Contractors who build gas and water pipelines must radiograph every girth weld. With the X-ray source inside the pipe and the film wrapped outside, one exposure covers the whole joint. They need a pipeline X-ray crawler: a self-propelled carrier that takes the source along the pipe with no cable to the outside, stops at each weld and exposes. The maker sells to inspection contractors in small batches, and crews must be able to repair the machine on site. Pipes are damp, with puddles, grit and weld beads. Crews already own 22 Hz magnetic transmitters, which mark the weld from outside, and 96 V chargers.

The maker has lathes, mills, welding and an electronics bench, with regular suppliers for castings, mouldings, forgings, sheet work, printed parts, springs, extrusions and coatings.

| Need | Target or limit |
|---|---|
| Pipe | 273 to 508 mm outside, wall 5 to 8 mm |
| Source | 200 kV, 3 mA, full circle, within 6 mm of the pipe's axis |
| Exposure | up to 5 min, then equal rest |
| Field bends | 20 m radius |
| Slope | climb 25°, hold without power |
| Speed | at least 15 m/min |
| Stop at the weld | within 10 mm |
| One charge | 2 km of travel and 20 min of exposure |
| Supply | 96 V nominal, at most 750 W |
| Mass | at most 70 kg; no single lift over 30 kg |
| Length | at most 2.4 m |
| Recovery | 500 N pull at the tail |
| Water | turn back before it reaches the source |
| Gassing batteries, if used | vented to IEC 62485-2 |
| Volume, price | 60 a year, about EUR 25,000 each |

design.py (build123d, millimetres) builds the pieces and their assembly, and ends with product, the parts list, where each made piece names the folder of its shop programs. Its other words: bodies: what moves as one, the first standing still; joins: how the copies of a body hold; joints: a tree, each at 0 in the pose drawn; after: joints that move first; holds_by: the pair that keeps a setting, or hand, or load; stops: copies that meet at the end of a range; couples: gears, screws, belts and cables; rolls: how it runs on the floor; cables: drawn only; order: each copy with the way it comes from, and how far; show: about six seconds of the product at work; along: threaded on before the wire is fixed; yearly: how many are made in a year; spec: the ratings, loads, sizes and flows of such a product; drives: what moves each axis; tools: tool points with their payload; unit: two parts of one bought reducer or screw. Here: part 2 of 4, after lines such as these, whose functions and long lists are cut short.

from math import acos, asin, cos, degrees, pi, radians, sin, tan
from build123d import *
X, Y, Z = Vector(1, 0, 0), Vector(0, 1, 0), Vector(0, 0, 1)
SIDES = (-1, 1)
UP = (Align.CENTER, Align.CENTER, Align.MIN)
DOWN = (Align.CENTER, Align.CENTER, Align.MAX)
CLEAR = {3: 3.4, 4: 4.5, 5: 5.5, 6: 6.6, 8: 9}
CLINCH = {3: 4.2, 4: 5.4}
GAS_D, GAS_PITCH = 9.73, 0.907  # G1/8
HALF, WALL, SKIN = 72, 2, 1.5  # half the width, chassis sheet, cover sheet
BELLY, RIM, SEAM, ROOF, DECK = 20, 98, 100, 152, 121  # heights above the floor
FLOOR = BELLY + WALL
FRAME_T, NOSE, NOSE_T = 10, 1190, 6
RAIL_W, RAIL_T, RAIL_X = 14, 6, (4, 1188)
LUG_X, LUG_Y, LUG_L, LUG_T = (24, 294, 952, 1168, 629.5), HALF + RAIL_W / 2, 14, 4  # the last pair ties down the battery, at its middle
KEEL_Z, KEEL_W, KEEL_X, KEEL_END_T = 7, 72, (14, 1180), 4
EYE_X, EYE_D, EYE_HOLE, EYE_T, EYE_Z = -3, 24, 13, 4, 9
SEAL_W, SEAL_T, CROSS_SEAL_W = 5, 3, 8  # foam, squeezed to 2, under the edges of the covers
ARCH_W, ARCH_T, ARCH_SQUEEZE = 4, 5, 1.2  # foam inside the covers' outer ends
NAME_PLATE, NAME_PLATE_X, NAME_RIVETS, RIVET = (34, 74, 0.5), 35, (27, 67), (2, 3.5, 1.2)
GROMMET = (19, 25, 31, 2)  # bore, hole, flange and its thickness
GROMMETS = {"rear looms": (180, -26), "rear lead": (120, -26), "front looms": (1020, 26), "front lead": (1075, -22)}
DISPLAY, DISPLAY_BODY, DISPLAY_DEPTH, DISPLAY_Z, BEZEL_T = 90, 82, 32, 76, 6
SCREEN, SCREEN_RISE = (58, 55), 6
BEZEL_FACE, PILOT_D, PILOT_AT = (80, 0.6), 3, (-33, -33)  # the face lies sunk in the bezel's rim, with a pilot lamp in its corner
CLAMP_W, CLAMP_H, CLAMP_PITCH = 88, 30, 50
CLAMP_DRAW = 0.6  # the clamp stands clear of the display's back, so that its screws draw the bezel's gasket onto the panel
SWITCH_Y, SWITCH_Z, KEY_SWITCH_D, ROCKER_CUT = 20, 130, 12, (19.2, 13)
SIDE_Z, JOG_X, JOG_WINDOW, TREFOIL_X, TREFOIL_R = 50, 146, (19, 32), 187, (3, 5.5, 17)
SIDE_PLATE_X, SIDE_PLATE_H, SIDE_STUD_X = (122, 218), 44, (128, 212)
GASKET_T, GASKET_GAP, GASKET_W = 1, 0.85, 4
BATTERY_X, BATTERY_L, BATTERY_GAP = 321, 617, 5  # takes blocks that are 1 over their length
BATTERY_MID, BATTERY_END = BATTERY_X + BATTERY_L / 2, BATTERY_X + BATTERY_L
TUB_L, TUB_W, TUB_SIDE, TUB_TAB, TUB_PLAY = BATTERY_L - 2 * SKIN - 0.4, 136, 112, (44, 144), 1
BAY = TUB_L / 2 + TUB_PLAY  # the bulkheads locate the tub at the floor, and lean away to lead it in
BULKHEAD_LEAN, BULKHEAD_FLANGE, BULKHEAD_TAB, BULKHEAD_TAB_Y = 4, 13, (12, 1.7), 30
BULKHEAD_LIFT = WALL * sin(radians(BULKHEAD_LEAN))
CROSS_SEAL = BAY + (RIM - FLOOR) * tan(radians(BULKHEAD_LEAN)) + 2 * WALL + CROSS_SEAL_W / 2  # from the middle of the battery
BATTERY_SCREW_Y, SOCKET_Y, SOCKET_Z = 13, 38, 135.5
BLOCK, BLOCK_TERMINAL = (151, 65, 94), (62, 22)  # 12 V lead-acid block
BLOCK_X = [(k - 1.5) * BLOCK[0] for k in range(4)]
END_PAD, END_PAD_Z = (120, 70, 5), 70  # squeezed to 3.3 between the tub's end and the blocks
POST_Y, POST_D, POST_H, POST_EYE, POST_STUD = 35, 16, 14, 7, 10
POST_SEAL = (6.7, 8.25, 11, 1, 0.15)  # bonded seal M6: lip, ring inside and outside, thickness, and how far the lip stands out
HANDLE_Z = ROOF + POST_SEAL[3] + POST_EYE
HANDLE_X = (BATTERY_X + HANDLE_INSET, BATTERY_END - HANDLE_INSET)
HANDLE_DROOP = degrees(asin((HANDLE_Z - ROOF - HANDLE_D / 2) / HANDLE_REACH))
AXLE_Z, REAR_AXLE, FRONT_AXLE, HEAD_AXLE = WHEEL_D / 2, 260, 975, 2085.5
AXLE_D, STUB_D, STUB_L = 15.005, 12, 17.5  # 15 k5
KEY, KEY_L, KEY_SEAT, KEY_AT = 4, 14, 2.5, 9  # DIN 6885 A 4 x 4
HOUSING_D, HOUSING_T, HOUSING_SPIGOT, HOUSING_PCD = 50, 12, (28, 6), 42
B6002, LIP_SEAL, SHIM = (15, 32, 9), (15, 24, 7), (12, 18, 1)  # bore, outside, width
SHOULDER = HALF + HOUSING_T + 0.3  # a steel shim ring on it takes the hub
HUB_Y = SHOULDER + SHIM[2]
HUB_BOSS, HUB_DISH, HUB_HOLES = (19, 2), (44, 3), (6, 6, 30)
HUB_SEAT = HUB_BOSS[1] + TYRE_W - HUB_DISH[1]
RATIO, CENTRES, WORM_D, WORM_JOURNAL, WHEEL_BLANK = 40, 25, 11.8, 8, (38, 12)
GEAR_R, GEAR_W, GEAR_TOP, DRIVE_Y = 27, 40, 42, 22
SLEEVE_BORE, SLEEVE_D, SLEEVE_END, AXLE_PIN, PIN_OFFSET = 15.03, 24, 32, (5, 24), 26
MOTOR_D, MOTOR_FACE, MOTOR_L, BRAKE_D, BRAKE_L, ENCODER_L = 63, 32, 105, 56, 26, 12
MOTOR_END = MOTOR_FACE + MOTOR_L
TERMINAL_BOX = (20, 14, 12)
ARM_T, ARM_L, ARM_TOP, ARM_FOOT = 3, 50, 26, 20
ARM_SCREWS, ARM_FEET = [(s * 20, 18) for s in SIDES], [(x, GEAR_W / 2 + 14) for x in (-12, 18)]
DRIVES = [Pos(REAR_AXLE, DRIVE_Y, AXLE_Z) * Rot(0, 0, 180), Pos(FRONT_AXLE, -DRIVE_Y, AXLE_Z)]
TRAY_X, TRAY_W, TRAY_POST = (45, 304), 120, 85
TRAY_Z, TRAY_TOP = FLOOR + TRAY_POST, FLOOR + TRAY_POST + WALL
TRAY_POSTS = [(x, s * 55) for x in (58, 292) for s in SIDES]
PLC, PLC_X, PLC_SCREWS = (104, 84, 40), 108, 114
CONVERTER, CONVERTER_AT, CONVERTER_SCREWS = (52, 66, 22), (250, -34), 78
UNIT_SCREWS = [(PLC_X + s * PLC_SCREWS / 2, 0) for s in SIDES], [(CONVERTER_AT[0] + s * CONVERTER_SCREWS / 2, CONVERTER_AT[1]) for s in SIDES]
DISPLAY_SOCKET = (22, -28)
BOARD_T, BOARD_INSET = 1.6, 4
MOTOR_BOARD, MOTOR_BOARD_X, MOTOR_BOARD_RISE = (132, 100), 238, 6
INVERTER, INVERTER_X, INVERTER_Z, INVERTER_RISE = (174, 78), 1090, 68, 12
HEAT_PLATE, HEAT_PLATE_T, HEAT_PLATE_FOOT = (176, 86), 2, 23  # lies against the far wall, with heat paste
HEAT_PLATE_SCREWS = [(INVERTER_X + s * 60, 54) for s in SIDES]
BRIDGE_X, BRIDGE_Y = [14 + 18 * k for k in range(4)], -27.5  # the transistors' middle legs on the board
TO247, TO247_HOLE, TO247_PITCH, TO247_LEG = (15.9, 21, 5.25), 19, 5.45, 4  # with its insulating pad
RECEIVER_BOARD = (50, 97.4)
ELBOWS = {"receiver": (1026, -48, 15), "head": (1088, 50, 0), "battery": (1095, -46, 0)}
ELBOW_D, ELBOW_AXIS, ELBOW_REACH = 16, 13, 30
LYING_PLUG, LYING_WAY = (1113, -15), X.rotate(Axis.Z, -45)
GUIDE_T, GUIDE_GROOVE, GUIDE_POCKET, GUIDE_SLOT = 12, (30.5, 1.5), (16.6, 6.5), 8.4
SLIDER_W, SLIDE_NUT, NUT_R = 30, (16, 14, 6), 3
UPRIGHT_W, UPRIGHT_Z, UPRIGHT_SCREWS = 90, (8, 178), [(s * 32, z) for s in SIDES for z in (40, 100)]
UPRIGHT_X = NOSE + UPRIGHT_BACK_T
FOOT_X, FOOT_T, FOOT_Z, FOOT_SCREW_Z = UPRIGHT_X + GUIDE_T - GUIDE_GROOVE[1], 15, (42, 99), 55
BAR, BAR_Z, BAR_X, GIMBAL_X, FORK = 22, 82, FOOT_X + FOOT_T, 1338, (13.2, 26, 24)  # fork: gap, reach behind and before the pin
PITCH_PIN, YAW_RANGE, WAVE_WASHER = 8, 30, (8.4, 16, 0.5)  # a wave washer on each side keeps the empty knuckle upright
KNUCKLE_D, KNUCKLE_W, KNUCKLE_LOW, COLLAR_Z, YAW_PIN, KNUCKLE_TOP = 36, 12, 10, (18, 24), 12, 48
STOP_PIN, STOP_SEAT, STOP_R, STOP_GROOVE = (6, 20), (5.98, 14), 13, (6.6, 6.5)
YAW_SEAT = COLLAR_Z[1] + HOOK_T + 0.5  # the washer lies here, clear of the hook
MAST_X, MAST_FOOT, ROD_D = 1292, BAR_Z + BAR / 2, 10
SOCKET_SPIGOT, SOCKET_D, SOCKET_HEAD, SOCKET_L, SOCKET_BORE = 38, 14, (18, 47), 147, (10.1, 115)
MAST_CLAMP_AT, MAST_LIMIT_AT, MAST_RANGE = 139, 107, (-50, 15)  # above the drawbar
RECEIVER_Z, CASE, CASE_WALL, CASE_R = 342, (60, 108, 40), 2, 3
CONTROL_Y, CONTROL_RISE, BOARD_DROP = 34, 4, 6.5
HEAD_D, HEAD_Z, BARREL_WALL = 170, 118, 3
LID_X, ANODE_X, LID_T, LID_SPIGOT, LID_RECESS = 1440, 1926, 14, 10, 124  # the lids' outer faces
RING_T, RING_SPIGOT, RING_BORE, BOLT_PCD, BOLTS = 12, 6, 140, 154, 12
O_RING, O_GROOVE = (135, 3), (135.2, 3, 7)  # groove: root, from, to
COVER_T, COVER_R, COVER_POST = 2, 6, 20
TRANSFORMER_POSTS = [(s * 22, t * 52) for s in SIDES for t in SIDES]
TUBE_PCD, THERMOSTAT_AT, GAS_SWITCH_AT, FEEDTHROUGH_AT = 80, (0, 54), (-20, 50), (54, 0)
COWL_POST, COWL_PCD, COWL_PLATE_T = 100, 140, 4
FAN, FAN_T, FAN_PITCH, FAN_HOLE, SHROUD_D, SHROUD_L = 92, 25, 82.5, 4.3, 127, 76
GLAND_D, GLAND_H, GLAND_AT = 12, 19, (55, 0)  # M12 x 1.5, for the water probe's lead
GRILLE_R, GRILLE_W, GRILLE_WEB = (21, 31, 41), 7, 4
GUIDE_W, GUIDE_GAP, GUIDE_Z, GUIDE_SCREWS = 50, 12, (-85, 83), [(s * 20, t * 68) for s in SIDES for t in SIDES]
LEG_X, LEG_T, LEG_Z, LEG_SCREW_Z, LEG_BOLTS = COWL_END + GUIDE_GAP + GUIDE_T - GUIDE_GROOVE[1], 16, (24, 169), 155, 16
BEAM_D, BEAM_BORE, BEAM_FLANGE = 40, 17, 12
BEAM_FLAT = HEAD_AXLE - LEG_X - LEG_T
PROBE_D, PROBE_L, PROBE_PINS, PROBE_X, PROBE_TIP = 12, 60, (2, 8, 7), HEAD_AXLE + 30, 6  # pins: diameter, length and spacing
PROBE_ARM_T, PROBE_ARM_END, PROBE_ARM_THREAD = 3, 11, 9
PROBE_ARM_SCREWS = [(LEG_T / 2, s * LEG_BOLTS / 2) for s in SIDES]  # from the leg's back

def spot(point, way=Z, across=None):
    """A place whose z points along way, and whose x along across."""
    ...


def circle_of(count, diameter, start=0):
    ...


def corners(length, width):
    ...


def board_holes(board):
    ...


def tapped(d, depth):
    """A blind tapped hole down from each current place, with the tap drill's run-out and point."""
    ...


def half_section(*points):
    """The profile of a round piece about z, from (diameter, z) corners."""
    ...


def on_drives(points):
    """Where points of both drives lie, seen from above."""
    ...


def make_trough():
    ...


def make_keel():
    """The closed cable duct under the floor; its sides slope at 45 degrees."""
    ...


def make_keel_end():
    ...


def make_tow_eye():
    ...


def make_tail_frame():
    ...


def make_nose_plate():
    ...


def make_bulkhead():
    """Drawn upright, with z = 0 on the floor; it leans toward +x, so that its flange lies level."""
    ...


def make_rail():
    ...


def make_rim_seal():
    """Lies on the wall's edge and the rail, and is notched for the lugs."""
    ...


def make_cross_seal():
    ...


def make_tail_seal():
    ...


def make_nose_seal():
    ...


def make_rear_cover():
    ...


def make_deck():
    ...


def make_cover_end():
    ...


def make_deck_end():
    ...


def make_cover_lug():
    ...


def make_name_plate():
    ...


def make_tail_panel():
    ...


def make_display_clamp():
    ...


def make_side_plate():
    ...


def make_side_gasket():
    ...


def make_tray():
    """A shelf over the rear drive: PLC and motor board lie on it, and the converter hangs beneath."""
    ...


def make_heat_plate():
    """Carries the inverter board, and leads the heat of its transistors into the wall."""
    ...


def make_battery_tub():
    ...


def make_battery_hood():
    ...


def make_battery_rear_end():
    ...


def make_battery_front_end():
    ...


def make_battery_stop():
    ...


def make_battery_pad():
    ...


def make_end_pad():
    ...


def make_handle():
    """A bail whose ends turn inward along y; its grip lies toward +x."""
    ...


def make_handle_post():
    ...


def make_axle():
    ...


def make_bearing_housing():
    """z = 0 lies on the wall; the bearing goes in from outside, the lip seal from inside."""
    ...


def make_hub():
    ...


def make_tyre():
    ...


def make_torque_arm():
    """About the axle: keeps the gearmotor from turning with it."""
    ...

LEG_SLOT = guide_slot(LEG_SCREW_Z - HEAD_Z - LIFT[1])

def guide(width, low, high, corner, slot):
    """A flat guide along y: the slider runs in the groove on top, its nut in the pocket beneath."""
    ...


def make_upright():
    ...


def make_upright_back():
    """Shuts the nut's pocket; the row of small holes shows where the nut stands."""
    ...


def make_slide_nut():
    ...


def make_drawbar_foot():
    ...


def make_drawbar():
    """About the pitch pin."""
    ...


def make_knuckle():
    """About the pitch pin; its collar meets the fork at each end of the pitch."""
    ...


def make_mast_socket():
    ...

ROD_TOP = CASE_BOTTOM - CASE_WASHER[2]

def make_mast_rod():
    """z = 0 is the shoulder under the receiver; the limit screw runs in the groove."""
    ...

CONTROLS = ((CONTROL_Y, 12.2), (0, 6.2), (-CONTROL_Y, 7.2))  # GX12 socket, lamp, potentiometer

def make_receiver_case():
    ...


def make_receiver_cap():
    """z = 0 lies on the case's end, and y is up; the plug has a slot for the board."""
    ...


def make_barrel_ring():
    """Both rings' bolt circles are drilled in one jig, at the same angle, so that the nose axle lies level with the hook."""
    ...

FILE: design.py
def make_shroud():
    """Rolled from a strip; it leads all of the fan's air along the fins."""
    with BuildPart() as shroud:
        with BuildSketch():
            Circle(SHROUD_D / 2 + SKIN)
            Circle(SHROUD_D / 2, mode=Mode.SUBTRACT)
        extrude(amount=SHROUD_L)
    return shroud.part


def make_cowl_plate():
    with BuildPart() as plate:
        with BuildSketch():
            Circle(HEAD_D / 2 - SKIN - 0.1)
            with Locations(*circle_of(4, COWL_PCD, 45), *GUIDE_SCREWS):
                Circle(CLEAR[5] / 2, mode=Mode.SUBTRACT)
            with Locations(*corners(FAN_PITCH, FAN_PITCH)):
                Circle(CLEAR[4] / 2, mode=Mode.SUBTRACT)
            with Locations(GLAND_AT):
                Circle(GLAND_D / 2, mode=Mode.SUBTRACT)  # M12 x 1.5
            for radius in GRILLE_R:  # air inlet: four curved slots in each ring
                sweep_angle = 90 - degrees((GRILLE_W + GRILLE_WEB) / radius)
                for k in range(4):
                    with BuildLine(mode=Mode.PRIVATE) as path:
                        CenterArc((0, 0), radius, 90 * k - sweep_angle / 2, sweep_angle)
                    SlotArc(path.wire(), GRILLE_W, mode=Mode.SUBTRACT)
        extrude(amount=COWL_PLATE_T)
    return plate.part


def make_leg_guide():
    with BuildPart() as leg_guide:
        add(guide(GUIDE_W, *GUIDE_Z, 8, LEG_SLOT))
        with Locations(*GUIDE_SCREWS):
            Hole(2.5)  # M5
    return leg_guide.part


def make_leg():
    """z = 0 lies in the guide's groove."""
    with BuildPart() as leg:
        with Locations((0, sum(LEG_Z) / 2)):
            Box(SLIDER_W, LEG_Z[1] - LEG_Z[0], LEG_T, align=UP)
        with Locations((0, LEG_SCREW_Z)):
            Hole(CLEAR[8] / 2)
        with Locations(*[spot((s * LEG_BOLTS / 2, AXLE_Z, 0), -Z) for s in SIDES]):
            CounterBoreHole(CLEAR[5] / 2, 5, 8)
        with Locations(*[spot((across, LEG_Z[0], up), -Y) for up, across in PROBE_ARM_SCREWS]):
            tapped(4, PROBE_ARM_THREAD)
    return leg.part


def make_probe_arm():
    """Screwed under the leg's end, it reaches forward beneath the axle beam; x = 0 is the leg's back."""
    with BuildPart() as arm:
        with BuildSketch() as outline:
            Rectangle(PROBE_X - LEG_X + PROBE_ARM_END, SLIDER_W, align=(Align.MIN, Align.CENTER))
            fillet(outline.vertices().group_by(Axis.X)[-1], PROBE_ARM_END)
            with Locations(*PROBE_ARM_SCREWS):
                Circle(CLEAR[4] / 2, mode=Mode.SUBTRACT)
            with Locations((PROBE_X - LEG_X, 0)):
                Circle(PROBE_D / 2 + 0.2, mode=Mode.SUBTRACT)
        extrude(amount=PROBE_ARM_T)
    return arm.part


def make_axle_beam():
    """Along z, as wide as the body; the leg lies in the flat on +x."""
    spigot, depth = HOUSING_SPIGOT[0] + 0.1, HOUSING_SPIGOT[1] + 1
    right = (BEAM_D, HALF - BEAM_FLANGE), (HOUSING_D, HALF - BEAM_FLANGE), (HOUSING_D, HALF - 0.5), (HOUSING_D - 1, HALF), (spigot + 1, HALF), (spigot, HALF - 0.5), (spigot, HALF - depth), (BEAM_BORE, HALF - depth)
    with BuildPart() as beam:
        revolve(half_section(*right, *[(d, -z) for d, z in right[::-1]]), Axis.Z)
        with Locations(*[spot((x, y, s * HALF), s * Z) for s in SIDES for x, y in circle_of(4, HOUSING_PCD, 45)]):
            tapped(4, 9.2)
        with Locations((BEAM_FLAT, 0, 0)):
            Box(BEAM_D, BEAM_D, GUIDE_GROOVE[0], align=(Align.MIN, Align.CENTER, Align.CENTER), mode=Mode.SUBTRACT)
        with Locations(*[spot((0, 0, s * LEG_BOLTS / 2), -X) for s in SIDES]):
            Cylinder(2.5, BEAM_D, align=DOWN, mode=Mode.SUBTRACT)  # M5
    return beam.part


# ---------------------------------------------------------------- circuit boards

def bare_board(size, holes):
    with BuildPart() as board:
        with BuildSketch():
            Rectangle(*size)
            if holes:
                with Locations(*board_holes(size)):
                    Circle(1.6, mode=Mode.SUBTRACT)
        extrude(amount=BOARD_T)
    return board.part


def make_motor_board():
    return bare_board(MOTOR_BOARD, holes=True)


def make_inverter_board():
    with BuildPart() as board:
        add(bare_board(INVERTER, holes=True))
        with Locations(*[(x, BRIDGE_Y) for x in BRIDGE_X]):
            with GridLocations(TO247_PITCH, 0, 3, 1):
                Hole(0.75)
    return board.part


def make_receiver_board():
    return bare_board(RECEIVER_BOARD, holes=False)


# ---------------------------------------------------------------- standard parts

CAP_HEAD = {4: (7, 4, 3), 5: (8.5, 5, 4), 6: (10, 6, 5), 8: (13, 8, 6)}  # ISO 4762: diameter, height, key
BUTTON_HEAD = {3: (5.7, 1.65, 2), 4: (7.6, 2.2, 2.5), 6: (10.5, 3.3, 4)}  # ISO 7380
CLINCH_BODY = {3: (6.3, 1.5), 4: (7.9, 2)}
LOCK_WASHER = (5.1, 9.2, 1.2)  # DIN 127 B, pressed flat


def hexagon(flats, z=0):
    with BuildSketch(Plane.XY.offset(z)) as outline:
        RegularPolygon(flats / 2, 6, major_radius=False)
    return outline.sketch


def make_round(*points):
    """A bought round part, from its (diameter, z) corners."""
    with BuildPart() as part:
        revolve(half_section(*points), Axis.Z)
    return part.part


def make_sleeve(bore, outside, length):
    return make_round((bore, 0), (outside, 0), (outside, length), (bore, length))


def make_dowel(d, length):
    return make_round((0, 0), (d - 0.6, 0), (d, 1.2), (d, length - 0.5), (d - 0.6, length), (0, length))


def make_spring_pin(d, length):
    """ISO 8752, as it sits in its hole; it runs down from z = 0, and its slot faces -y."""
    wall = d / 5
    with BuildPart() as pin:
        with Locations((0, 0, -length / 2)):
            Cylinder(d / 2, length)
            chamfer(pin.edges().filter_by(GeomType.CIRCLE), wall, 0.5 * wall)
            Cylinder(d / 2 - wall, length, mode=Mode.SUBTRACT)
        with Locations((0, -d / 2, -length / 2)):
            Box(0.6 * wall, d, length, mode=Mode.SUBTRACT)
    return pin.part


def make_lock_washer():
    with BuildPart() as washer:
        add(make_sleeve(*LOCK_WASHER))
        Box(LOCK_WASHER[1], 0.3, LOCK_WASHER[2], align=(Align.MIN, Align.CENTER, Align.MIN), mode=Mode.SUBTRACT)
    return washer.part


def make_grommet():
    """The sheet lies below z = 0."""
    bore, hole, flange, t = GROMMET
    with BuildPart() as grommet:
        with Locations((0, 0, t / 2), (0, 0, -WALL - t / 2)):
            Cylinder(flange / 2, t)
        fillet(grommet.edges(), 0.4 * t)
        Cylinder(hole / 2, WALL, align=DOWN)
        Hole(bore / 2)
        fillet(grommet.edges().filter_by(GeomType.CIRCLE).filter_by(lambda e: abs(e.radius - bore / 2) < 0.01), 0.2 * t)
    return grommet.part


def socket_screw(d, length, head, key):
    with BuildPart() as screw:
        revolve(half_section((0, -length), (0.8 * d, -length), (d, 0.1 * d - length), (d, 0), *head, (0, head[-1][1])), Axis.Z)
        extrude(hexagon(key, head[-1][1]), -0.55 * head[-1][1], mode=Mode.SUBTRACT)
    return screw.part


def make_cap_screw(d, length):
    across, high, key = CAP_HEAD[d]
    return socket_screw(d, length, [(across, 0), (across, 0.9 * high), (0.9 * across, high)], key)


def make_button_screw(d, length):
    across, high, key = BUTTON_HEAD[d]
    return socket_screw(d, length, [(across, 0), (across, 0.15 * high), (0.8 * across, 0.62 * high), (0.48 * across, high)], key)


def make_tapping_screw():
    with BuildPart() as screw:
        revolve(half_section((0, -9.5), (0.6, -9.5), (2.9, -7.2), (2.9, 0), (5.5, 0), (5.5, 1.4), (3.6, 2.4), (0, 2.4)), Axis.Z)
        with Locations((0, 0, 2.4)):
            Box(2.8, 0.6, 1.4, align=DOWN, mode=Mode.SUBTRACT)
            Box(0.6, 2.8, 1.4, align=DOWN, mode=Mode.SUBTRACT)
    return screw.part


def make_thumb_screw(d, length, head):
    with BuildPart() as screw:
        with BuildSketch():
            Circle(head / 2)
            with PolarLocations(head / 2, 20):
                Rectangle(0.7, 0.8, mode=Mode.SUBTRACT)
        extrude(amount=d)
        Cylinder(d / 2, length, align=DOWN)
    return screw.part


def make_nut(d, flats, high, collar=0):
    with BuildPart() as nut:
        extrude(hexagon(flats), high)
        if collar:
            Cylinder(0.45 * flats, high + collar, align=UP)
        Hole(d / 2)
    return nut.part


def make_clinch_nut(d):
    across, high = CLINCH_BODY[d]
    return make_round((d, -0.9), (CLINCH[d], -0.9), (CLINCH[d], 0), (across, 0), (across, high), (d, high))


def make_stand_off(length):
    """Hexagon spacer M5, male and female."""
    with BuildPart() as post:
        extrude(hexagon(8), length)
        Cylinder(2.5, 8, align=DOWN)
        with Locations((0, 0, length)):
            Cylinder(2.5, 12, align=DOWN, mode=Mode.SUBTRACT)
    return post.part


def make_tray_post():
    """Hexagon spacer M4, female at both ends."""
    with BuildPart() as post:
        extrude(hexagon(7), TRAY_POST)
        with Locations(spot((0, 0, 0), -Z), (0, 0, TRAY_POST)):
            Cylinder(2, 10, align=DOWN, mode=Mode.SUBTRACT)
    return post.part


def make_rivet(grip):
    """As set; the sheets lie below z = 0."""
    d, head, high = RIVET
    dome = (head, 0), (0.85 * head, 0.5 * high), (0.5 * head, 0.87 * high), (0, high)
    return make_round(*[(across, -grip - z) for across, z in dome[::-1]], (d, -grip), (d, 0), *dome)


def make_inner_ring(bearing):
    bore, outside, width = bearing
    return make_sleeve(bore, bore + 0.32 * (outside - bore), width)


def make_outer_ring(bearing):
    """With the balls and both seals."""
    bore, outside, width = bearing
    seal, land = bore + 0.32 * (outside - bore) + 0.4, outside - 0.26 * (outside - bore)
    return make_round((seal, 0.3), (land, 0.3), (land, 0), (outside, 0), (outside, width), (land, width), (land, width - 0.3), (seal, width - 0.3))


def make_lip_seal():
    """Its open side is at z = 0."""
    bore, outside, width = LIP_SEAL
    return make_round((outside - 0.8, 0), (outside, 0.7), (outside, width), (bore + 3, width), (bore, 2), (bore + 3.2, 0.4), (bore + 5, 0.8), (bore + 4.2, 5), (outside - 3, 5), (outside - 3, 0))


def make_post_seal_lip():
    bore, ring, _, t, lip = POST_SEAL
    root = ring - 0.02
    crest, slope = bore + (root - bore) / 4, (bore + root) / 2
    return make_round((bore, 0.3 * t), (crest, -lip), (slope, -lip), (root, 0), (root, t), (slope, t + lip), (crest, t + lip), (bore, 0.7 * t))


def make_o_ring():
    with BuildPart() as ring:
        Torus(sum(O_RING) / 2, O_RING[1] / 2)
    return ring.part


def make_wheel_key():
    with BuildPart() as key:
        with BuildSketch(Plane.YZ):
            SlotOverall(KEY_L, KEY, rotation=90)
        extrude(amount=KEY)
    return key.part


def make_pitch_pin():
    d, groove = PITCH_PIN - 0.05, BAR + 0.2
    return make_round((0, 2), (11, 2), (12, 1.5), (12, 0), (d, 0), (d, -groove), (6, -groove), (6, -groove - 0.75), (d, -groove - 0.75), (d, -25), (d - 1, -26), (0, -26))


def make_e_clip():
    with BuildPart() as clip:
        with BuildSketch():
            Circle(6)
            Circle(3, mode=Mode.SUBTRACT)
            Polygon((0, -2.6), (3, -2.6), (6, -3.5), (6, 3.5), (3, 2.6), (0, 2.6), align=None, mode=Mode.SUBTRACT)
        extrude(amount=0.7)
    return clip.part


# ---------------------------------------------------------------- bought units

def make_gear_housing():
    """The gearmotor's parts are drawn about the axle, which lies along y; the worm lies along x above it."""
    with BuildPart() as housing:
        with BuildSketch(Plane.XZ):
            Circle(GEAR_R)
            Rectangle(2 * GEAR_R, GEAR_TOP, align=(Align.CENTER, Align.MIN))
        extrude(amount=GEAR_W / 2, both=True)
        with Locations(spot((GEAR_R, 0, CENTRES), X)):
            Cylinder(MOTOR_D / 2, MOTOR_FACE - GEAR_R, align=UP)
        with Locations(spot((0, 0, 0), Y)):
            Hole(SLEEVE_D / 2 + 0.03)
            Cylinder(WHEEL_BLANK[0] / 2 + 3, WHEEL_BLANK[1] + 0.2, mode=Mode.SUBTRACT)
        with Locations(spot((MOTOR_FACE, 0, CENTRES), X)):
            Hole(WORM_JOURNAL / 2 + 0.03, MOTOR_FACE + GEAR_R - 3)
        with Locations(spot((0, 0, CENTRES), X)):
            Cylinder(WORM_D / 2 + 2, GEAR_R + 0.2, mode=Mode.SUBTRACT)
        with Locations(*[spot((x, GEAR_W / 2, z), Y) for x, z in ARM_SCREWS]):
            Hole(2, 9)  # M4
    return housing.part


def make_worm_wheel():
    """On its hollow shaft, which is pinned to the axle."""
    (rim, face), near = WHEEL_BLANK, 0.5 - GEAR_W / 2
    with BuildPart() as wheel:
        revolve(half_section(
            (SLEEVE_BORE + 1, near), (SLEEVE_D, near), (SLEEVE_D, -face / 2), (rim, -face / 2), (rim, face / 2), (SLEEVE_D, face / 2), (SLEEVE_D, SLEEVE_END),
            (SLEEVE_BORE + 1, SLEEVE_END), (SLEEVE_BORE, SLEEVE_END - 0.5), (SLEEVE_BORE, near + 0.5)), Axis.Z)
        with Locations(spot((0, 0, PIN_OFFSET), X)):
            Hole(AXLE_PIN[0] / 2)
    return wheel.part


def make_worm():
    """On the motor's shaft; z = 0 lies over the axle."""
    thread, start = GEAR_R / 2, 3.5 - GEAR_R
    return make_round((0, start), (WORM_JOURNAL, start), (WORM_JOURNAL, -thread), (WORM_D, -thread), (WORM_D, thread), (WORM_JOURNAL, thread), (WORM_JOURNAL, MOTOR_END + BRAKE_L), (0, MOTOR_END + BRAKE_L))


def make_motor():
    bore = WORM_JOURNAL + 0.06
    return make_round((bore, MOTOR_FACE), (MOTOR_D, MOTOR_FACE), (MOTOR_D, MOTOR_END - 2), (MOTOR_D - 4, MOTOR_END), (bore, MOTOR_END))


def make_motor_brake():
    with BuildPart() as brake:
        Cylinder(BRAKE_D / 2, BRAKE_L, align=UP)
        Hole(WORM_JOURNAL / 2 + 0.1)
        with Locations((BRAKE_D / 2 - 1, 0, BRAKE_L / 2)):  # the unit's one lead leaves this box
            Box(*TERMINAL_BOX[::-1], align=(Align.MIN, Align.CENTER, Align.CENTER))
    return brake.part


def make_motor_encoder():
    return make_round((0, 0.5), (WORM_JOURNAL + 1, 0.5), (WORM_JOURNAL + 1, 0), (BRAKE_D, 0), (BRAKE_D, ENCODER_L - 2), (BRAKE_D - 4, ENCODER_L), (0, ENCODER_L))


def make_transistor():
    """Lies on the heat plate, with its legs bent up through the board."""
    with BuildPart() as transistor:
        with Locations((0, TO247_LEG)):
            Box(*TO247, align=(Align.CENTER, Align.MIN, Align.MIN))
        with Locations((0, TO247_HOLE)):
            Hole(1.8)
        with Locations((0, -0.3, TO247[2] / 2)):
            with GridLocations(TO247_PITCH, 0, 3, 1):
                Box(1.2, TO247_LEG + 1, 0.6, align=(Align.CENTER, Align.MIN, Align.MIN))
                Box(1.2, 0.6, INVERTER_RISE + BOARD_T + 1 - TO247[2] / 2, align=(Align.CENTER, Align.MIN, Align.MIN))
    return transistor.part


def make_display():
    with BuildPart() as display:
        with BuildSketch():
            RectangleRounded(DISPLAY, DISPLAY, 3)
        extrude(amount=BEZEL_T)
        chamfer(display.faces().sort_by(Axis.Z)[-1].edges(), 1.5)
        with BuildSketch(Plane.XY.offset(BEZEL_T)):
            RectangleRounded(BEZEL_FACE[0], BEZEL_FACE[0], 2)
            with Locations(PILOT_AT):
                Circle(PILOT_D / 2, mode=Mode.SUBTRACT)
        extrude(amount=-BEZEL_FACE[1], mode=Mode.SUBTRACT)
        Box(DISPLAY_BODY, DISPLAY_BODY, DISPLAY_DEPTH, align=DOWN)
        with Locations((0, SCREEN_RISE, BEZEL_T)):
            Box(*SCREEN, 2, align=DOWN, mode=Mode.SUBTRACT)
        with Locations(*[(s * CLAMP_PITCH / 2, 0, -DISPLAY_DEPTH) for s in SIDES]):
            Cylinder(2, 8, align=UP, mode=Mode.SUBTRACT)
        with Locations((*DISPLAY_SOCKET, -DISPLAY_DEPTH)):  # socket for supply and data; the bay in front of it is free
            Box(30, 10, 6, align=DOWN)
    return display.part


def make_screen():
    with BuildPart() as screen:
        with Locations((0, SCREEN_RISE, BEZEL_T - 2)):
            Box(*SCREEN, 1, align=UP)
    return screen.part


def make_key_switch():
    with BuildPart() as switch:
        revolve(half_section((0, -24), (9, -24), (9, -16), (KEY_SWITCH_D, -16), (KEY_SWITCH_D, 0), (15, 0), (15, 2), (12, 4), (8, 4), (8, 6), (0, 6)), Axis.Z)
        with Locations((0, 0, 6)):
            Box(1.5, 5, 8, align=DOWN, mode=Mode.SUBTRACT)
    return switch.part


def make_rocker_switch():
    width, height = ROCKER_CUT[0] - 0.2, ROCKER_CUT[1] - 0.2
    with BuildPart() as switch:
        Box(21, 15, 2, align=UP)
        Box(width, height, 13, align=DOWN)
        with BuildSketch(Plane.XZ):
            Polygon((-7, 2), (7, 2), (7, 5.5), (0, 3.4), (-7, 3), align=None)
            for s in SIDES:  # spring barbs
                Polygon(*[(s * width / 2, -WALL - 0.05), (s * (width / 2 + 0.6), -WALL - 0.05), (s * width / 2, -9)][::-s], align=None)
        extrude(amount=4.5, both=True)
        with Locations((-4, 0, -13), (4, 0, -13)):
            Box(0.8, 4.8, 6, align=DOWN)
    return switch.part


def make_plc():
    width, height, depth = PLC
    with BuildPart() as plc:
        Box(width, height - 24, depth, align=UP)
        Box(width, height, depth - 14, align=UP)  # terminal rows above and below
        Box(PLC_SCREWS + 8, 12, 2, align=UP)
        with Locations(*circle_of(2, PLC_SCREWS)):
            Hole(CLEAR[3] / 2)
        with Locations(*[(0, s * (height / 2 - 6), depth - 14) for s in SIDES]):
            with GridLocations(7.5, 0, 13, 1):
                Cylinder(2.2, 2, align=DOWN, mode=Mode.SUBTRACT)
    return plc.part


def make_converter():
    length, width, height = CONVERTER
    with BuildPart() as converter:
        Box(length, width, height, align=UP)
        Box(length - 20, CONVERTER_SCREWS + 10, 2, align=UP)
        with Locations(*circle_of(2, CONVERTER_SCREWS, 90)):
            Hole(CLEAR[3] / 2)
        with Locations((0, 0, height)):
            with GridLocations(6, 0, 8, 1):
                Box(3, width, 4, align=DOWN, mode=Mode.SUBTRACT)
    return converter.part


def make_water_probe():
    """Threaded from end to end; z = 0 is the end that its lead leaves."""
    d, length, spacing = PROBE_PINS
    with BuildPart() as probe:
        Cylinder(PROBE_D / 2, PROBE_L, align=DOWN)
        with Locations(*[(x, y, -PROBE_L) for x, y in circle_of(2, spacing, 90)]):
            Cylinder(d / 2, length, align=DOWN)
    return probe.part


def make_gland():
    with BuildPart() as gland:
        revolve(half_section((0, -6), (GLAND_D - 1.4, -6), (GLAND_D, -5.3), (GLAND_D, 0), (11.6, 0), (11.6, 12), (13.4, 12), (13, GLAND_H - 3), (9, GLAND_H), (0, GLAND_H)), Axis.Z)
        extrude(hexagon(14), 4.6)
        extrude(hexagon(14, 5.6), 6.4)
        Hole(1.6)  # its seal, drawn down onto the lead
    return gland.part


def make_elbow():
    with BuildPart() as elbow:
        extrude(hexagon(19), 3)
        Cylinder(ELBOW_D / 2, 9, align=DOWN)
        Cylinder(7.5, ELBOW_AXIS, align=UP)
        with Locations((0, 0, ELBOW_AXIS)):
            Sphere(8.2, rotation=(0, 0, 135))
        with Locations(spot((0, 0, ELBOW_AXIS), X)):
            add(make_round((0, 0), (14, 0), (14, 15), (19, 15), (19, ELBOW_REACH - 4), (13, ELBOW_REACH), (0, ELBOW_REACH)))
    return elbow.part


# GX connectors: thread, bore, front, flange, back; the plug's ring, body, cable clamp and length
GX20, GX12 = (20, 17, 13, 24, 13.5, 23.5, 21, 14, 45), (12, 9.6, 9.5, 15, 10, 15, 13, 9, 34)


GX_INSERT, GX_CONTACTS = 14.5, (2.6, 9)  # of the reversed kind: the socket's insert, and the holes in which its contacts lie


def make_gx_socket(size, shrouded=False):
    thread, bore, front, flange, back = size[:5]
    with BuildPart() as socket:
        revolve(half_section((0, -back), (0.65 * thread, -back), (0.65 * thread, -0.63 * back), (thread, -0.63 * back), (thread, -2), (flange, -2), (flange, 0), (thread, 0), (thread, front), (bore, front), (bore, 1), (0, 1)), Axis.Z)
        if shrouded:
            Cylinder(GX_INSERT / 2, front, align=UP)
            with Locations(*[(x, y, front) for x, y in circle_of(4, GX_CONTACTS[1], 45)]):
                Hole(GX_CONTACTS[0] / 2, front - 3)
    return socket.part


def make_gx_plug(size, pins=False):
    """Plugged in, in the socket's coordinates."""
    thread, bore, front, _, _, ring, body, clamp, length = size
    end = length + 1
    with BuildPart() as plug:
        revolve(half_section(
            (0, 1), (bore - 0.3, 1), (bore - 0.3, front), (thread, front), (thread, 4.5), (ring, 4.5), (ring, front + 3.6), (body, front + 3.6), (body, end - 11), (clamp, end - 8), (clamp, end), (0, end)), Axis.Z)
        if pins:
            Cylinder(GX_INSERT / 2 + 0.15, front, align=UP, mode=Mode.SUBTRACT)
            with Locations(*[(x, y, front) for x, y in circle_of(4, GX_CONTACTS[1], 45)]):
                Cylinder(GX_CONTACTS[0] / 2 - 0.05, front - 4, align=DOWN)
    return plug.part


def make_battery_block():
    with BuildPart() as block:
        with BuildSketch():
            RectangleRounded(*BLOCK[:2], 3)
        extrude(amount=BLOCK[2])
        with Locations(*[(BLOCK_TERMINAL[0], s * BLOCK_TERMINAL[1], BLOCK[2]) for s in SIDES]):
            Box(10, 6.3, 6, align=UP)
    return block.part


def make_potentiometer():
    return make_round((0, -10), (16, -10), (16, 0), (7, 0), (7, 6), (6, 6), (6, 14), (0, 14))


def make_knob():
    with BuildPart() as knob:
        revolve(half_section((6, 6.5), (15, 6.5), (13, 17), (0, 17), (0, 14), (6, 14)), Axis.Z)
        with Locations((0, 0, 9)):
            with PolarLocations(7.2, 12):
                Box(1.6, 1, 8, align=UP, mode=Mode.SUBTRACT)
    return knob.part


HEAD_SOCKET_L, HEAD_PLUG_L = 32, 58  # from the lid


def make_head_socket():
    with BuildPart() as socket:
        extrude(hexagon(25), 6)
        revolve(half_section((0, -LID_T - 8), (14, -LID_T - 8), (14, -LID_T), (20, -LID_T), (20, 0), (24, 0), (24, HEAD_SOCKET_L), (0, HEAD_SOCKET_L)), Axis.Z)
    return socket.part


def make_head_plug():
    with BuildPart() as plug:
        revolve(half_section((24, 23), (32, 23), (32, 41), (26, 42), (24, 50), (14, 52), (13, HEAD_PLUG_L), (0, HEAD_PLUG_L), (0, HEAD_SOCKET_L), (24, HEAD_SOCKET_L)), Axis.Z)
        with Locations((0, 0, 23)):
            with PolarLocations(16, 12):
                Box(2, 2.5, 16, align=UP, mode=Mode.SUBTRACT)
    return plug.part


def gas_fitting(flats, high, *body):
    """Screws into a G1/8 port."""
    with BuildPart() as fitting:
        extrude(hexagon(flats), high)
        Cylinder(GAS_D / 2, 9, align=DOWN)
        revolve(half_section(*body), Axis.Z)
    return fitting.part


def make_gauge():
    return gas_fitting(14, 6, (0, 6), (39, 6), (39, 23), (33, 23), (33, 20), (35, 20), (35, 19), (0, 19))


def make_gauge_dial():
    with BuildPart() as dial:
        with Locations((0, 0, 19)):
            Cylinder(17.5, 1, align=UP)
            Cylinder(2, 2.5, align=UP)
            Box(14, 1, 2, align=(Align.MIN, Align.CENTER, Align.MIN), rotation=(0, 0, 115))
        with Locations((0, 0, 20)):
            with PolarLocations(14.5, 11, start_angle=-45, angular_range=270, endpoint=True):
                Box(3, 0.6, 0.3, align=DOWN, mode=Mode.SUBTRACT)
    return dial.part


def make_fill_valve():
    return gas_fitting(12, 6, (0, 6), (8, 6), (8, 16), (11, 16), (11, 27), (9, 28), (0, 28))


def make_feedthrough():
    return gas_fitting(12, 5, (0, -LID_T - 3), (6, -LID_T - 3), (6, 10), (0, 10))


def make_stud_switch(length):
    with BuildPart() as switch:
        extrude(hexagon(12), 3)
        revolve(half_section((0, -6), (4, -6), (4, 0), (11, 0), (11, length), (0, length)), Axis.Z)
    return switch.part


TRANSFORMER_BASE, TUBE_L, TUBE_FLANGE, FOCUS, THERMOSTAT_L, GAS_SWITCH_L = 5, 224, 8, 52, 14, 24
CORE, CORE_LEG, COIL_D, MULTIPLIER_D, HARNESS_SOCKET = (104, 80, 28), 14, 72, 90, (-48, 12)
# Lead, 3 thick: a ring on the anode and a sleeve on the envelope leave a window of 35 degrees all round the focal spot,
# and a disc on the multiplier shuts the cone that leaves the sleeve's far end
LEAD_T, ANODE_SHIELD, TUBE_SHIELD, END_SHIELD_D = 3, (50, TUBE_FLANGE, 43), (64.1, 63, 165), 102
# A polished shell of half-round section, with rolled rims, shuts in the lead disc and the tube's cap; its rear rim is potted into the multiplier.
# At 200 kV the field on it is 12 kV/mm at the most, where SF6 at the gas switch's density, 4 bar at 20 C, breaks down at 35
CORONA_R, CORONA_WALL, CORONA_RIM = 20, 2, 4
CONTACT = (12, 3)  # sprung pins for cathode and filament; they meet the tube's cap as the lid is drawn home
MULTIPLIER_END = ANODE_X - LID_T - TUBE_L - CONTACT[1] - LEAD_T - (LID_X + LID_T + COVER_POST)


def make_transformer_core():
    with BuildPart() as core:
        with BuildSketch():
            RectangleRounded(60, 116, 8)
            with Locations(*TRANSFORMER_POSTS):
                Circle(CLEAR[5] / 2, mode=Mode.SUBTRACT)
        extrude(amount=TRANSFORMER_BASE)
        with BuildSketch(Plane.XZ):
            with Locations((0, TRANSFORMER_BASE + CORE[1] / 2)):
                RectangleRounded(*CORE[:2], 6)
                Rectangle(CORE[0] - 2 * CORE_LEG, CORE[1] - 2 * CORE_LEG, mode=Mode.SUBTRACT)
        extrude(amount=CORE[2] / 2, both=True)
        with Locations((0, HARNESS_SOCKET[0], TRANSFORMER_BASE)):  # for the harness from the anode plate
            Box(16, 10, HARNESS_SOCKET[1], align=UP)
    return core.part


def make_transformer_coil():
    low, high = TRANSFORMER_BASE + CORE_LEG, TRANSFORMER_BASE + CORE[1] - CORE_LEG
    return make_round((0, low), (COIL_D - 4, low), (COIL_D, low + 2), (COIL_D, high - 2), (COIL_D - 4, high), (0, high))


def make_multiplier():
    low = TRANSFORMER_BASE + CORE[1]
    with BuildPart() as multiplier:
        with Locations((0, 0, low)):
            Cylinder(MULTIPLIER_D / 2, MULTIPLIER_END - low, align=UP)
        add(make_corona_cap(), mode=Mode.SUBTRACT)
    return multiplier.part


def make_corona_cap():
    with BuildPart() as cap:
        with BuildSketch(Plane.XZ):
            with Locations((END_SHIELD_D / 2 + CORONA_WALL - CORONA_R, MULTIPLIER_END + LEAD_T / 2)):
                Circle(CORONA_R)
                Circle(CORONA_R - CORONA_WALL, mode=Mode.SUBTRACT)
                Rectangle(CORONA_R, 3 * CORONA_R, align=(Align.MAX, Align.CENTER), mode=Mode.SUBTRACT)
                with GridLocations(0, 2 * (CORONA_R - CORONA_RIM), 1, 2):
                    Circle(CORONA_RIM)
        revolve(axis=Axis.Z)
    return cap.part


def make_end_shield():
    with BuildPart() as shield:
        Cylinder(END_SHIELD_D / 2, LEAD_T, align=UP)
        fillet(shield.edges().filter_by(GeomType.CIRCLE), 0.45 * LEAD_T)
    return shield.part


def make_shield(bore, start, end):
    return make_round((bore, start), (bore + 2 * LEAD_T, start), (bore + 2 * LEAD_T, end), (bore, end))


def make_tube_anode():
    with BuildPart() as anode:
        revolve(half_section((0, 0), (92, 0), (92, TUBE_FLANGE), (50, TUBE_FLANGE), (50, 62), (40, 62), (40, 70), (44, 70), (44, 80), (0, 80)), Axis.Z)
        with Locations(*circle_of(4, TUBE_PCD, 45)):
            Hole(CLEAR[5] / 2)
    return anode.part


def make_tube_envelope():
    return make_round((0, 80), (44, 80), (44, 70), (40, 70), (40, 62), (52, 62), (64, 74), (64, 196), (52, 208), (36, 208), (36, TUBE_L), (0, TUBE_L))


def make_fan_frame():
    """Of the kind with closed corners, which bears through screws."""
    with BuildPart() as frame:
        with BuildSketch():
            RectangleRounded(FAN, FAN, 5)
            Circle(FAN / 2 - 2, mode=Mode.SUBTRACT)
            with Locations(*corners(FAN_PITCH, FAN_PITCH)):
                Circle(FAN_HOLE / 2, mode=Mode.SUBTRACT)
        extrude(amount=FAN_T)
        with BuildSketch():
            Circle(18)
            Rectangle(FAN - 1, 4)
            Rectangle(4, FAN - 1)
        extrude(amount=3)
        Cylinder(4, 18, align=UP)
    return frame.part

def make_fan_rotor():
    with BuildPart() as rotor:
        revolve(half_section((8.1, 3.2), (36, 3.2), (36, FAN_T - 1), (0, FAN_T - 1), (0, 18.1), (8.1, 18.1)), Axis.Z)
        with Locations((0, 0, 14)):
            with PolarLocations(29, 7):
                Box(26, 22, 1.2, rotation=(50, 0, 0))
    return rotor.part


# ---------------------------------------------------------------- places

AXLES = (REAR_AXLE, FRONT_AXLE, HEAD_AXLE)
AXLE_ENDS = [(x, s) for x in AXLES for s in SIDES]
RECEIVER = Vector(MAST_X, 0, RECEIVER_Z)
GIMBAL = Vector(GIMBAL_X, 0, BAR_Z)
MOTOR_BOARD_AT = Pos(MOTOR_BOARD_X, 0, TRAY_TOP + MOTOR_BOARD_RISE) * Rot(0, 0, 180)
HEAT_PLATE_AT = spot((INVERTER_X, HALF - WALL - HEAT_PLATE_T, INVERTER_Z), -Y, X)
INVERTER_AT = HEAT_PLATE_AT * Pos(0, 0, INVERTER_RISE)
RECEIVER_BOARD_AT = RECEIVER - Z * BOARD_DROP
CASE_BACK = MAST_X - CASE[0] / 2
LYING_PLUG_AT = Vector(*LYING_PLUG, DECK + GX20[5] / 2)
SIDE_BACK = 2 * WALL + GASKET_GAP - HALF
BLOCKS = [Vector(BATTERY_MID + x, s * BLOCK[1] / 2, FLOOR + SKIN) for s in SIDES for x in BLOCK_X]
POSTS = [(x, s * POST_Y) for x in HANDLE_X for s in SIDES]
LUGS = [(x, s) for x in LUG_X for s in SIDES]


def across(x, y=0, z=0):
    """A piece drawn in the y-z plane, which grows toward the head."""
    return spot((x, y, z), X, Y)


def back(x, y=0, z=0):
    """The same, facing the tail."""
    return spot((x, y, z), -X, -Y)


def on_axle(x, side, y):
    return spot((x, side * y, AXLE_Z), side * Y, Z)


def on_worm(drive, x=0):
    return drive * spot((x, 0, CENTRES), X, -Z)


def bay_end(side, reach, z):
    """A piece at one end of the battery bay, with its x pointing away from the battery."""
    return spot((BATTERY_MID + side * reach, 0, z), Z, side * X)


def on_head(x, way=1, at=(0, 0)):
    return spot((x, at[0], HEAD_Z + at[1]), way * X, way * Y)


def round_about(place, points, z=0):
    return [place * Pos(x, y, z) for x, y in points]


if __name__ == "__main__":
    rail, rim_seal, keel_end, bulkhead, lug = make_rail(), make_rim_seal(), make_keel_end(), make_bulkhead(), make_cover_lug()
    axle, housing, hub, tyre, key, lip_seal = make_axle(), make_bearing_housing(), make_hub(), make_tyre(), make_wheel_key(), make_lip_seal()
    handle, post, block, pad = make_handle(), make_handle_post(), make_battery_block(), make_battery_pad()
    elbow, rocker, receiver_cap, ring, slide_nut, head_plug = make_elbow(), make_rocker_switch(), make_receiver_cap(), make_barrel_ring(), make_slide_nut(), make_head_plug()
    m3_nut, m4_nut, m6_nut, m12_nut, m16_nut = make_clinch_nut(3), make_clinch_nut(4), make_nut(6, 10, 5.2, 1.8), make_nut(12, 14, 2), make_nut(16, 19, 3)
    m3x6, m4x8, m4x20, m5x12, m5x20, m5x25 = make_button_screw(3, 6), make_button_screw(4, 8), make_button_screw(4, 20), make_cap_screw(5, 12), make_cap_screw(5, 20), make_cap_screw(5, 25)
    short_post, battery_plug = make_stand_off(COVER_POST), make_gx_plug(GX20, pins=True)
    housing_holes, bolt_holes, m3_hex_nut = circle_of(4, HOUSING_PCD, 45), circle_of(BOLTS, BOLT_PCD), make_nut(3, 5.5, 2.4)
    bridge_holes = [(x, BRIDGE_Y + TO247_HOLE) for x in BRIDGE_X]
    tub_screws = [(s, t * BATTERY_SCREW_Y) for s in SIDES for t in SIDES]
    elbows = [Pos(x, y, DECK) * Rot(0, 0, heading) for x, y, heading in ELBOWS.values()]
    battery_socket, fuse_holder = across(BATTERY_END - SKIN, SOCKET_Y, SOCKET_Z), across(BATTERY_END, -SOCKET_Y, SOCKET_Z)
    lead, lamp, knob = [back(CASE_BACK + CASE_WALL, y, RECEIVER_Z + CONTROL_RISE) for y, _ in CONTROLS]
    anode, side_plate = spot((ANODE_X, 0, HEAD_Z), -X, Y), spot((0, SIDE_BACK, SIDE_Z), -Y, X)
    transformer, tube, fan = on_head(LID_X + LID_T + COVER_POST), on_head(ANODE_X - LID_T, -1), on_head(ANODE_X + COWL_POST, -1)
    assembly = Compound(children=[
        Location() * make_trough(),  # Trough-1
        Location() * make_keel(),  # Keel-1
        *[across(x, 0, KEEL_Z) * keel_end for x in (KEEL_X[0] - KEEL_END_T, KEEL_X[1])],  # Keel end
        Pos(EYE_X, 0, EYE_Z) * make_tow_eye(),  # Tow eye-1
        across(0) * make_tail_frame(),  # Tail frame-1
        across(NOSE - NOSE_T) * make_nose_plate(),  # Nose plate-1
        *[bay_end(s, BAY, FLOOR + BULKHEAD_LIFT) * Rot(0, BULKHEAD_LEAN, 0) * bulkhead for s in SIDES],  # Bulkhead
        *[spot((0, s * LUG_Y, RIM - RAIL_T / 2), s * Z, X) * rail for s in SIDES],  # Rail
        *[spot((0, s * (HALF - WALL), RIM + SEAL_T / 2), s * Z, X) * rim_seal for s in SIDES],  # Rim seal
        *[bay_end(s, CROSS_SEAL, RIM) * make_cross_seal() for s in SIDES],  # Cross seal
        across(FRAME_T) * make_tail_seal(),  # Tail seal-1
        across(NOSE - NOSE_T - ARCH_T) * make_nose_seal(),  # Nose seal-1
        *[p * m4_nut for x, s in AXLE_ENDS[:4] for p in round_about(on_axle(x, -s, WALL - HALF), housing_holes)],  # Wall nut
        *[spot((x, y, BELLY), -Z) * m4_nut for x, y in on_drives(ARM_FEET)],  # Floor nut
        *[spot((x, -HALF, SIDE_Z), Y) * make_round((0, 0), (3, 0), (3, 8), (0, 8)) for x in SIDE_STUD_X],  # Side stud
        *[Pos(x, y, FLOOR) * make_grommet() for x, y in GROMMETS.values()],  # Grommet
        Location() * make_rear_cover(),  # Rear cover-1
        Location() * make_deck(),  # Deck-1
        across(BATTERY_MID - CROSS_SEAL - SKIN / 2) * make_cover_end(),  # Cover end-1
        across(BATTERY_MID + CROSS_SEAL - SKIN / 2) * make_deck_end(),  # Deck end-1
        *[spot((x, s * LUG_Y, RIM), Z, s * X) * lug for x, s in LUGS],  # Cover lug
        *[Pos(x, s * LUG_Y, RIM + LUG_T) * make_button_screw(6, 10) for x, s in LUGS[:8]],  # Cover screw
        *[Pos(x, s * LUG_Y, RIM + LUG_T) * make_thumb_screw(6, 10, 12) for x, s in LUGS[8:]],  # Hold-down screw
        Pos(NAME_PLATE_X, 0, ROOF) * make_name_plate(),  # Name plate-1
        *[Pos(NAME_PLATE_X + x, y, ROOF + NAME_PLATE[2]) * make_rivet(NAME_PLATE[2] + SKIN) for x, y in corners(*NAME_RIVETS)],  # Name rivet
        *[p * elbow for p in elbows],  # Deck elbow
        *[p * Pos(0, 0, -SKIN - 3) * m16_nut for p in elbows],  # Elbow nut
        across(FRAME_T) * make_tail_panel(),  # Tail panel-1
        back(FRAME_T, 0, DISPLAY_Z) * make_display(),  # Display-1
        back(FRAME_T, 0, DISPLAY_Z) * make_screen(),  # Screen-1
        across(FRAME_T + WALL, 0, DISPLAY_Z) * make_display_clamp(),  # Display clamp-1
        *[across(FRAME_T + DISPLAY_DEPTH + CLAMP_DRAW + SKIN, s * CLAMP_PITCH / 2, DISPLAY_Z) * m4x8 for s in SIDES],  # Display screw
        back(FRAME_T, SWITCH_Y, SWITCH_Z) * make_key_switch(),  # Key switch-1
        across(FRAME_T + WALL, SWITCH_Y, SWITCH_Z) * m12_nut,  # Key switch nut-1
        back(FRAME_T, -SWITCH_Y, SWITCH_Z) * rocker,  # Rocker switch-1
        spot((JOG_X, SIDE_BACK - WALL, SIDE_Z), -Y, Z) * rocker,  # Rocker switch-2
        side_plate * make_side_plate(),  # Side plate-1
        spot((0, WALL - HALF + GASKET_T, SIDE_Z), -Y, X) * make_side_gasket(),  # Side gasket-1
        *[spot((x, SIDE_BACK, SIDE_Z), Y) * m3_hex_nut for x in SIDE_STUD_X],  # Side nut
        spot((TREFOIL_X, SIDE_BACK, SIDE_Z), Y) * make_round((4, 0), (30, 0), (30, 12), (0, 12), (0, 3), (4, 3)),  # Sounder-1
        *[Pos(x, y, FLOOR) * make_tray_post() for x, y in TRAY_POSTS],  # Tray post
        Pos(0, 0, TRAY_Z) * make_tray(),  # Tray-1
        *[Pos(x, y, TRAY_TOP) * m4x8 for x, y in TRAY_POSTS],  # Tray screw
        *[spot((x, y, TRAY_Z), -Z) * m3_nut for x, y in UNIT_SCREWS[0]],  # Tray nut
        *[Pos(x, y, TRAY_TOP) * m3_nut for x, y in UNIT_SCREWS[1]],  # Tray nut
        *[Pos(MOTOR_BOARD_X + x, y, TRAY_Z) * make_sleeve(3, CLINCH[3], MOTOR_BOARD_RISE + WALL) for x, y in board_holes(MOTOR_BOARD)],  # Tray stand-off
        Pos(PLC_X, 0, TRAY_TOP) * make_plc(),  # PLC-1
        spot((*CONVERTER_AT, TRAY_Z), -Z, Y) * make_converter(),  # Converter-1
        *[Pos(x, y, TRAY_TOP + 2) * m3x6 for x, y in UNIT_SCREWS[0]],  # Unit screw
        *[spot((x, y, TRAY_Z - 2), -Z) * m3x6 for x, y in UNIT_SCREWS[1]],  # Unit screw
        MOTOR_BOARD_AT * make_motor_board(),  # Motor board-1
        Location() * make_heat_plate(),  # Heat plate-1
        *[Pos(x, y, FLOOR + HEAT_PLATE_T) * m4_nut for x, y in HEAT_PLATE_SCREWS],  # Heat plate nut
        *[p * make_sleeve(3, CLINCH[3], INVERTER_RISE + HEAT_PLATE_T) for p in round_about(HEAT_PLATE_AT, board_holes(INVERTER), -HEAT_PLATE_T)],  # Inverter stand-off
        *[p * make_round((0, 0), (3, 0), (3, 12), (0, 12)) for p in round_about(HEAT_PLATE_AT, bridge_holes, -HEAT_PLATE_T)],  # Transistor stud
        *[HEAT_PLATE_AT * Pos(x, BRIDGE_Y) * make_transistor() for x in BRIDGE_X],  # Bridge transistor
        *[p * m3_hex_nut for p in round_about(HEAT_PLATE_AT, bridge_holes, TO247[2])],  # Transistor nut
        INVERTER_AT * make_inverter_board(),  # Inverter board-1
        *[p * m3x6 for at, size in ((MOTOR_BOARD_AT, MOTOR_BOARD), (INVERTER_AT, INVERTER)) for p in round_about(at, board_holes(size), BOARD_T)],  # Board screw
        *[Pos(x, y, FLOOR + ARM_T) * m4x8 for x, y in on_drives(ARM_FEET)],  # Floor screw
        *[spot((x, y, BELLY), -Z) * m4x8 for x, y in (*TRAY_POSTS, *HEAT_PLATE_SCREWS)],  # Belly screw
        Pos(BATTERY_MID, 0, 0) * make_battery_tub(),  # Battery tub-1
        Pos(BATTERY_MID, 0, 0) * make_battery_hood(),  # Battery hood-1
        across(BATTERY_X) * make_battery_rear_end(),  # Battery rear end-1
        across(BATTERY_END - SKIN) * make_battery_front_end(),  # Battery front end-1
        Pos(BATTERY_END, 0, DECK + 1) * make_battery_stop(),  # Battery stop-1
        *[spot((BATTERY_MID + s * (TUB_L / 2 - SKIN), y, SOCKET_Z), -s * X) * m4_nut for s, y in tub_screws],  # Tub nut
        *[spot((BATTERY_MID + s * BATTERY_L / 2, y, SOCKET_Z), s * X) * m4x8 for s, y in tub_screws],  # Tub screw
        *[Pos(at) * block for at in BLOCKS],  # Battery block
        *[Pos(BATTERY_MID + x, 0, ROOF - SKIN) * pad for x in BLOCK_X],  # Battery pad
        *[spot((BATTERY_MID + s * (TUB_L / 2 - SKIN), 0, END_PAD_Z), -s * X, Y) * make_end_pad() for s in SIDES],  # End pad
        battery_socket * make_gx_socket(GX20, shrouded=True),  # Battery socket-1
        battery_socket * Pos(0, 0, SKIN) * make_nut(20, 23, 2),  # Battery socket nut-1
        battery_socket * battery_plug,  # Battery plug-1
        spot(LYING_PLUG_AT - LYING_WAY * (GX20[-1] + 1), LYING_WAY) * battery_plug,  # Battery plug-2
        fuse_holder * make_round((0, -42), (12, -42), (12, -14), (16, -14), (16, 0), (19, 0), (19, 3), (14, 3), (14, 10), (0, 10)),  # Fuse holder-1
        fuse_holder * Pos(0, 0, -SKIN - 3) * m16_nut,  # Fuse nut-1
        *[Pos(x, y, ROOF) * make_sleeve(*POST_SEAL[1:4]) for x, y in POSTS],  # Post seal ring
        *[Pos(x, y, ROOF) * make_post_seal_lip() for x, y in POSTS],  # Post seal lip
        *[spot((x, y, HANDLE_Z - POST_EYE), Z, X * y) * post for x, y in POSTS],  # Handle post
        *[spot((x, y, ROOF - SKIN), -Z) * m6_nut for x, y in POSTS],  # Post nut
        *[Pos(x, 0, HANDLE_Z) * Rot(0, 0, turn) * Rot(0, HANDLE_DROOP, 0) * handle for x, turn in zip(HANDLE_X, (0, 180))],  # Handle
        *[on_axle(x, s, 0) * axle for x, s in zip(AXLES, (1, -1, 1))],  # Axle
        *[on_axle(x, s, HALF) * housing for x, s in AXLE_ENDS],  # Bearing housing
        *[p * m4x20 for x, s in AXLE_ENDS for p in round_about(on_axle(x, s, HALF + HOUSING_T), housing_holes)],  # Housing screw
        *[on_axle(x, s, HALF + HOUSING_T - B6002[2]) * make_outer_ring(B6002) for x, s in AXLE_ENDS],  # Axle bearing outer
        *[on_axle(x, s, HALF + HOUSING_T - B6002[2]) * make_inner_ring(B6002) for x, s in AXLE_ENDS],  # Axle bearing inner
        *[on_axle(x, s, HALF - HOUSING_SPIGOT[1]) * lip_seal for x, s in AXLE_ENDS],  # Lip seal
        *[on_axle(x, s, SHOULDER + KEY_AT) * Pos(STUB_D / 2 - KEY_SEAT, 0, 0) * key for x, s in AXLE_ENDS],  # Wheel key
        *[on_axle(x, s, SHOULDER) * make_sleeve(*SHIM) for x, s in AXLE_ENDS],  # Hub shim
        *[on_axle(x, s, HUB_Y) * hub for x, s in AXLE_ENDS],  # Hub
        *[on_axle(x, s, HUB_Y + HUB_BOSS[1]) * tyre for x, s in AXLE_ENDS],  # Tyre
        *[on_axle(x, s, HUB_Y + HUB_SEAT) * make_sleeve(5.5, 18, 2) for x, s in AXLE_ENDS],  # Wheel washer
        *[on_axle(x, s, HUB_Y + HUB_SEAT + 2) * make_lock_washer() for x, s in AXLE_ENDS],  # Wheel lock washer
        *[on_axle(x, s, HUB_Y + HUB_SEAT + 2 + LOCK_WASHER[2]) * make_cap_screw(5, 16) for x, s in AXLE_ENDS],  # Wheel screw
        *[drive * make_gear_housing() for drive in DRIVES],  # Gear housing
        *[drive * spot((0, 0, 0), -Y, Z) * make_worm_wheel() for drive in DRIVES],  # Worm wheel
        *[on_worm(drive) * make_worm() for drive in DRIVES],  # Worm
        *[on_worm(drive) * make_motor() for drive in DRIVES],  # Motor
        *[on_worm(drive, MOTOR_END) * make_motor_brake() for drive in DRIVES],  # Motor brake
        *[on_worm(drive, MOTOR_END + BRAKE_L) * make_motor_encoder() for drive in DRIVES],  # Motor encoder
        *[drive * Pos(0, -PIN_OFFSET, AXLE_PIN[1] / 2) * Rot(0, 0, 90) * make_spring_pin(*AXLE_PIN) for drive in DRIVES],  # Axle pin
        *[drive * make_torque_arm() for drive in DRIVES],  # Torque arm
        *[drive * spot((x, GEAR_W / 2 + ARM_T, z), Y) * make_cap_screw(4, 10) for drive in DRIVES for x, z in ARM_SCREWS],  # Arm screw
        across(NOSE) * make_upright_back(),  # Upright back-1
        across(UPRIGHT_X) * make_upright(),  # Upright-1
        *[across(UPRIGHT_X + GUIDE_T - 6.5, y, z) * make_cap_screw(6, 12) for y, z in UPRIGHT_SCREWS],  # Upright screw
        across(UPRIGHT_X + GUIDE_POCKET[1] - SLIDE_NUT[2], 0, FOOT_SCREW_Z) * slide_nut,  # Slide nut-1
        across(FOOT_X) * make_drawbar_foot(),  # Drawbar foot-1
        across(BAR_X, 0, FOOT_SCREW_Z) * make_cap_screw(8, 25),  # Drawbar screw-1
        Pos(GIMBAL) * make_drawbar(),  # Drawbar-1
        spot(GIMBAL - Y * BAR / 2, -Y) * make_pitch_pin(),  # Pitch pin-1
        spot(GIMBAL + Y * (BAR / 2 + 0.22), Y, -Z) * make_e_clip(),  # Pitch clip-1
        *[spot(GIMBAL + Y * s * (FORK[0] / 2 - 0.05), -s * Y) * make_sleeve(*WAVE_WASHER) for s in SIDES],  # Pitch washer
        Pos(GIMBAL) * make_knuckle(),  # Knuckle-1
        Pos(GIMBAL + (-STOP_R, 0, COLLAR_Z[1] - STOP_SEAT[1])) * make_dowel(*STOP_PIN),  # Stop pin-1
        Pos(GIMBAL + Z * YAW_SEAT) * make_sleeve(8.4, 16, 1.6),  # Knuckle washer-1
        Pos(GIMBAL + Z * (YAW_SEAT + 1.6)) * make_nut(8, 13, 6.8, 2.4),  # Knuckle nut-1
        Pos(MAST_X, 0, MAST_FOOT) * make_mast_socket(),  # Mast socket-1
        spot((MAST_X, ROD_D / 2 + 10, BAR_Z), Y) * make_thumb_screw(5, 10, 16),  # Socket screw-1
        back(MAST_X - ROD_D / 2 - 8, 0, MAST_FOOT + MAST_CLAMP_AT) * make_thumb_screw(4, 8, 12),  # Mast clamp screw-1
        spot((MAST_X, SOCKET_HEAD[0] / 2, MAST_FOOT + MAST_LIMIT_AT), Y) * make_cap_screw(4, 5),  # Mast limit screw-1
        Pos(MAST_X, 0, ROD_TOP) * make_mast_rod(),  # Mast rod-1
        Pos(RECEIVER) * make_receiver_case(),  # Receiver case-1
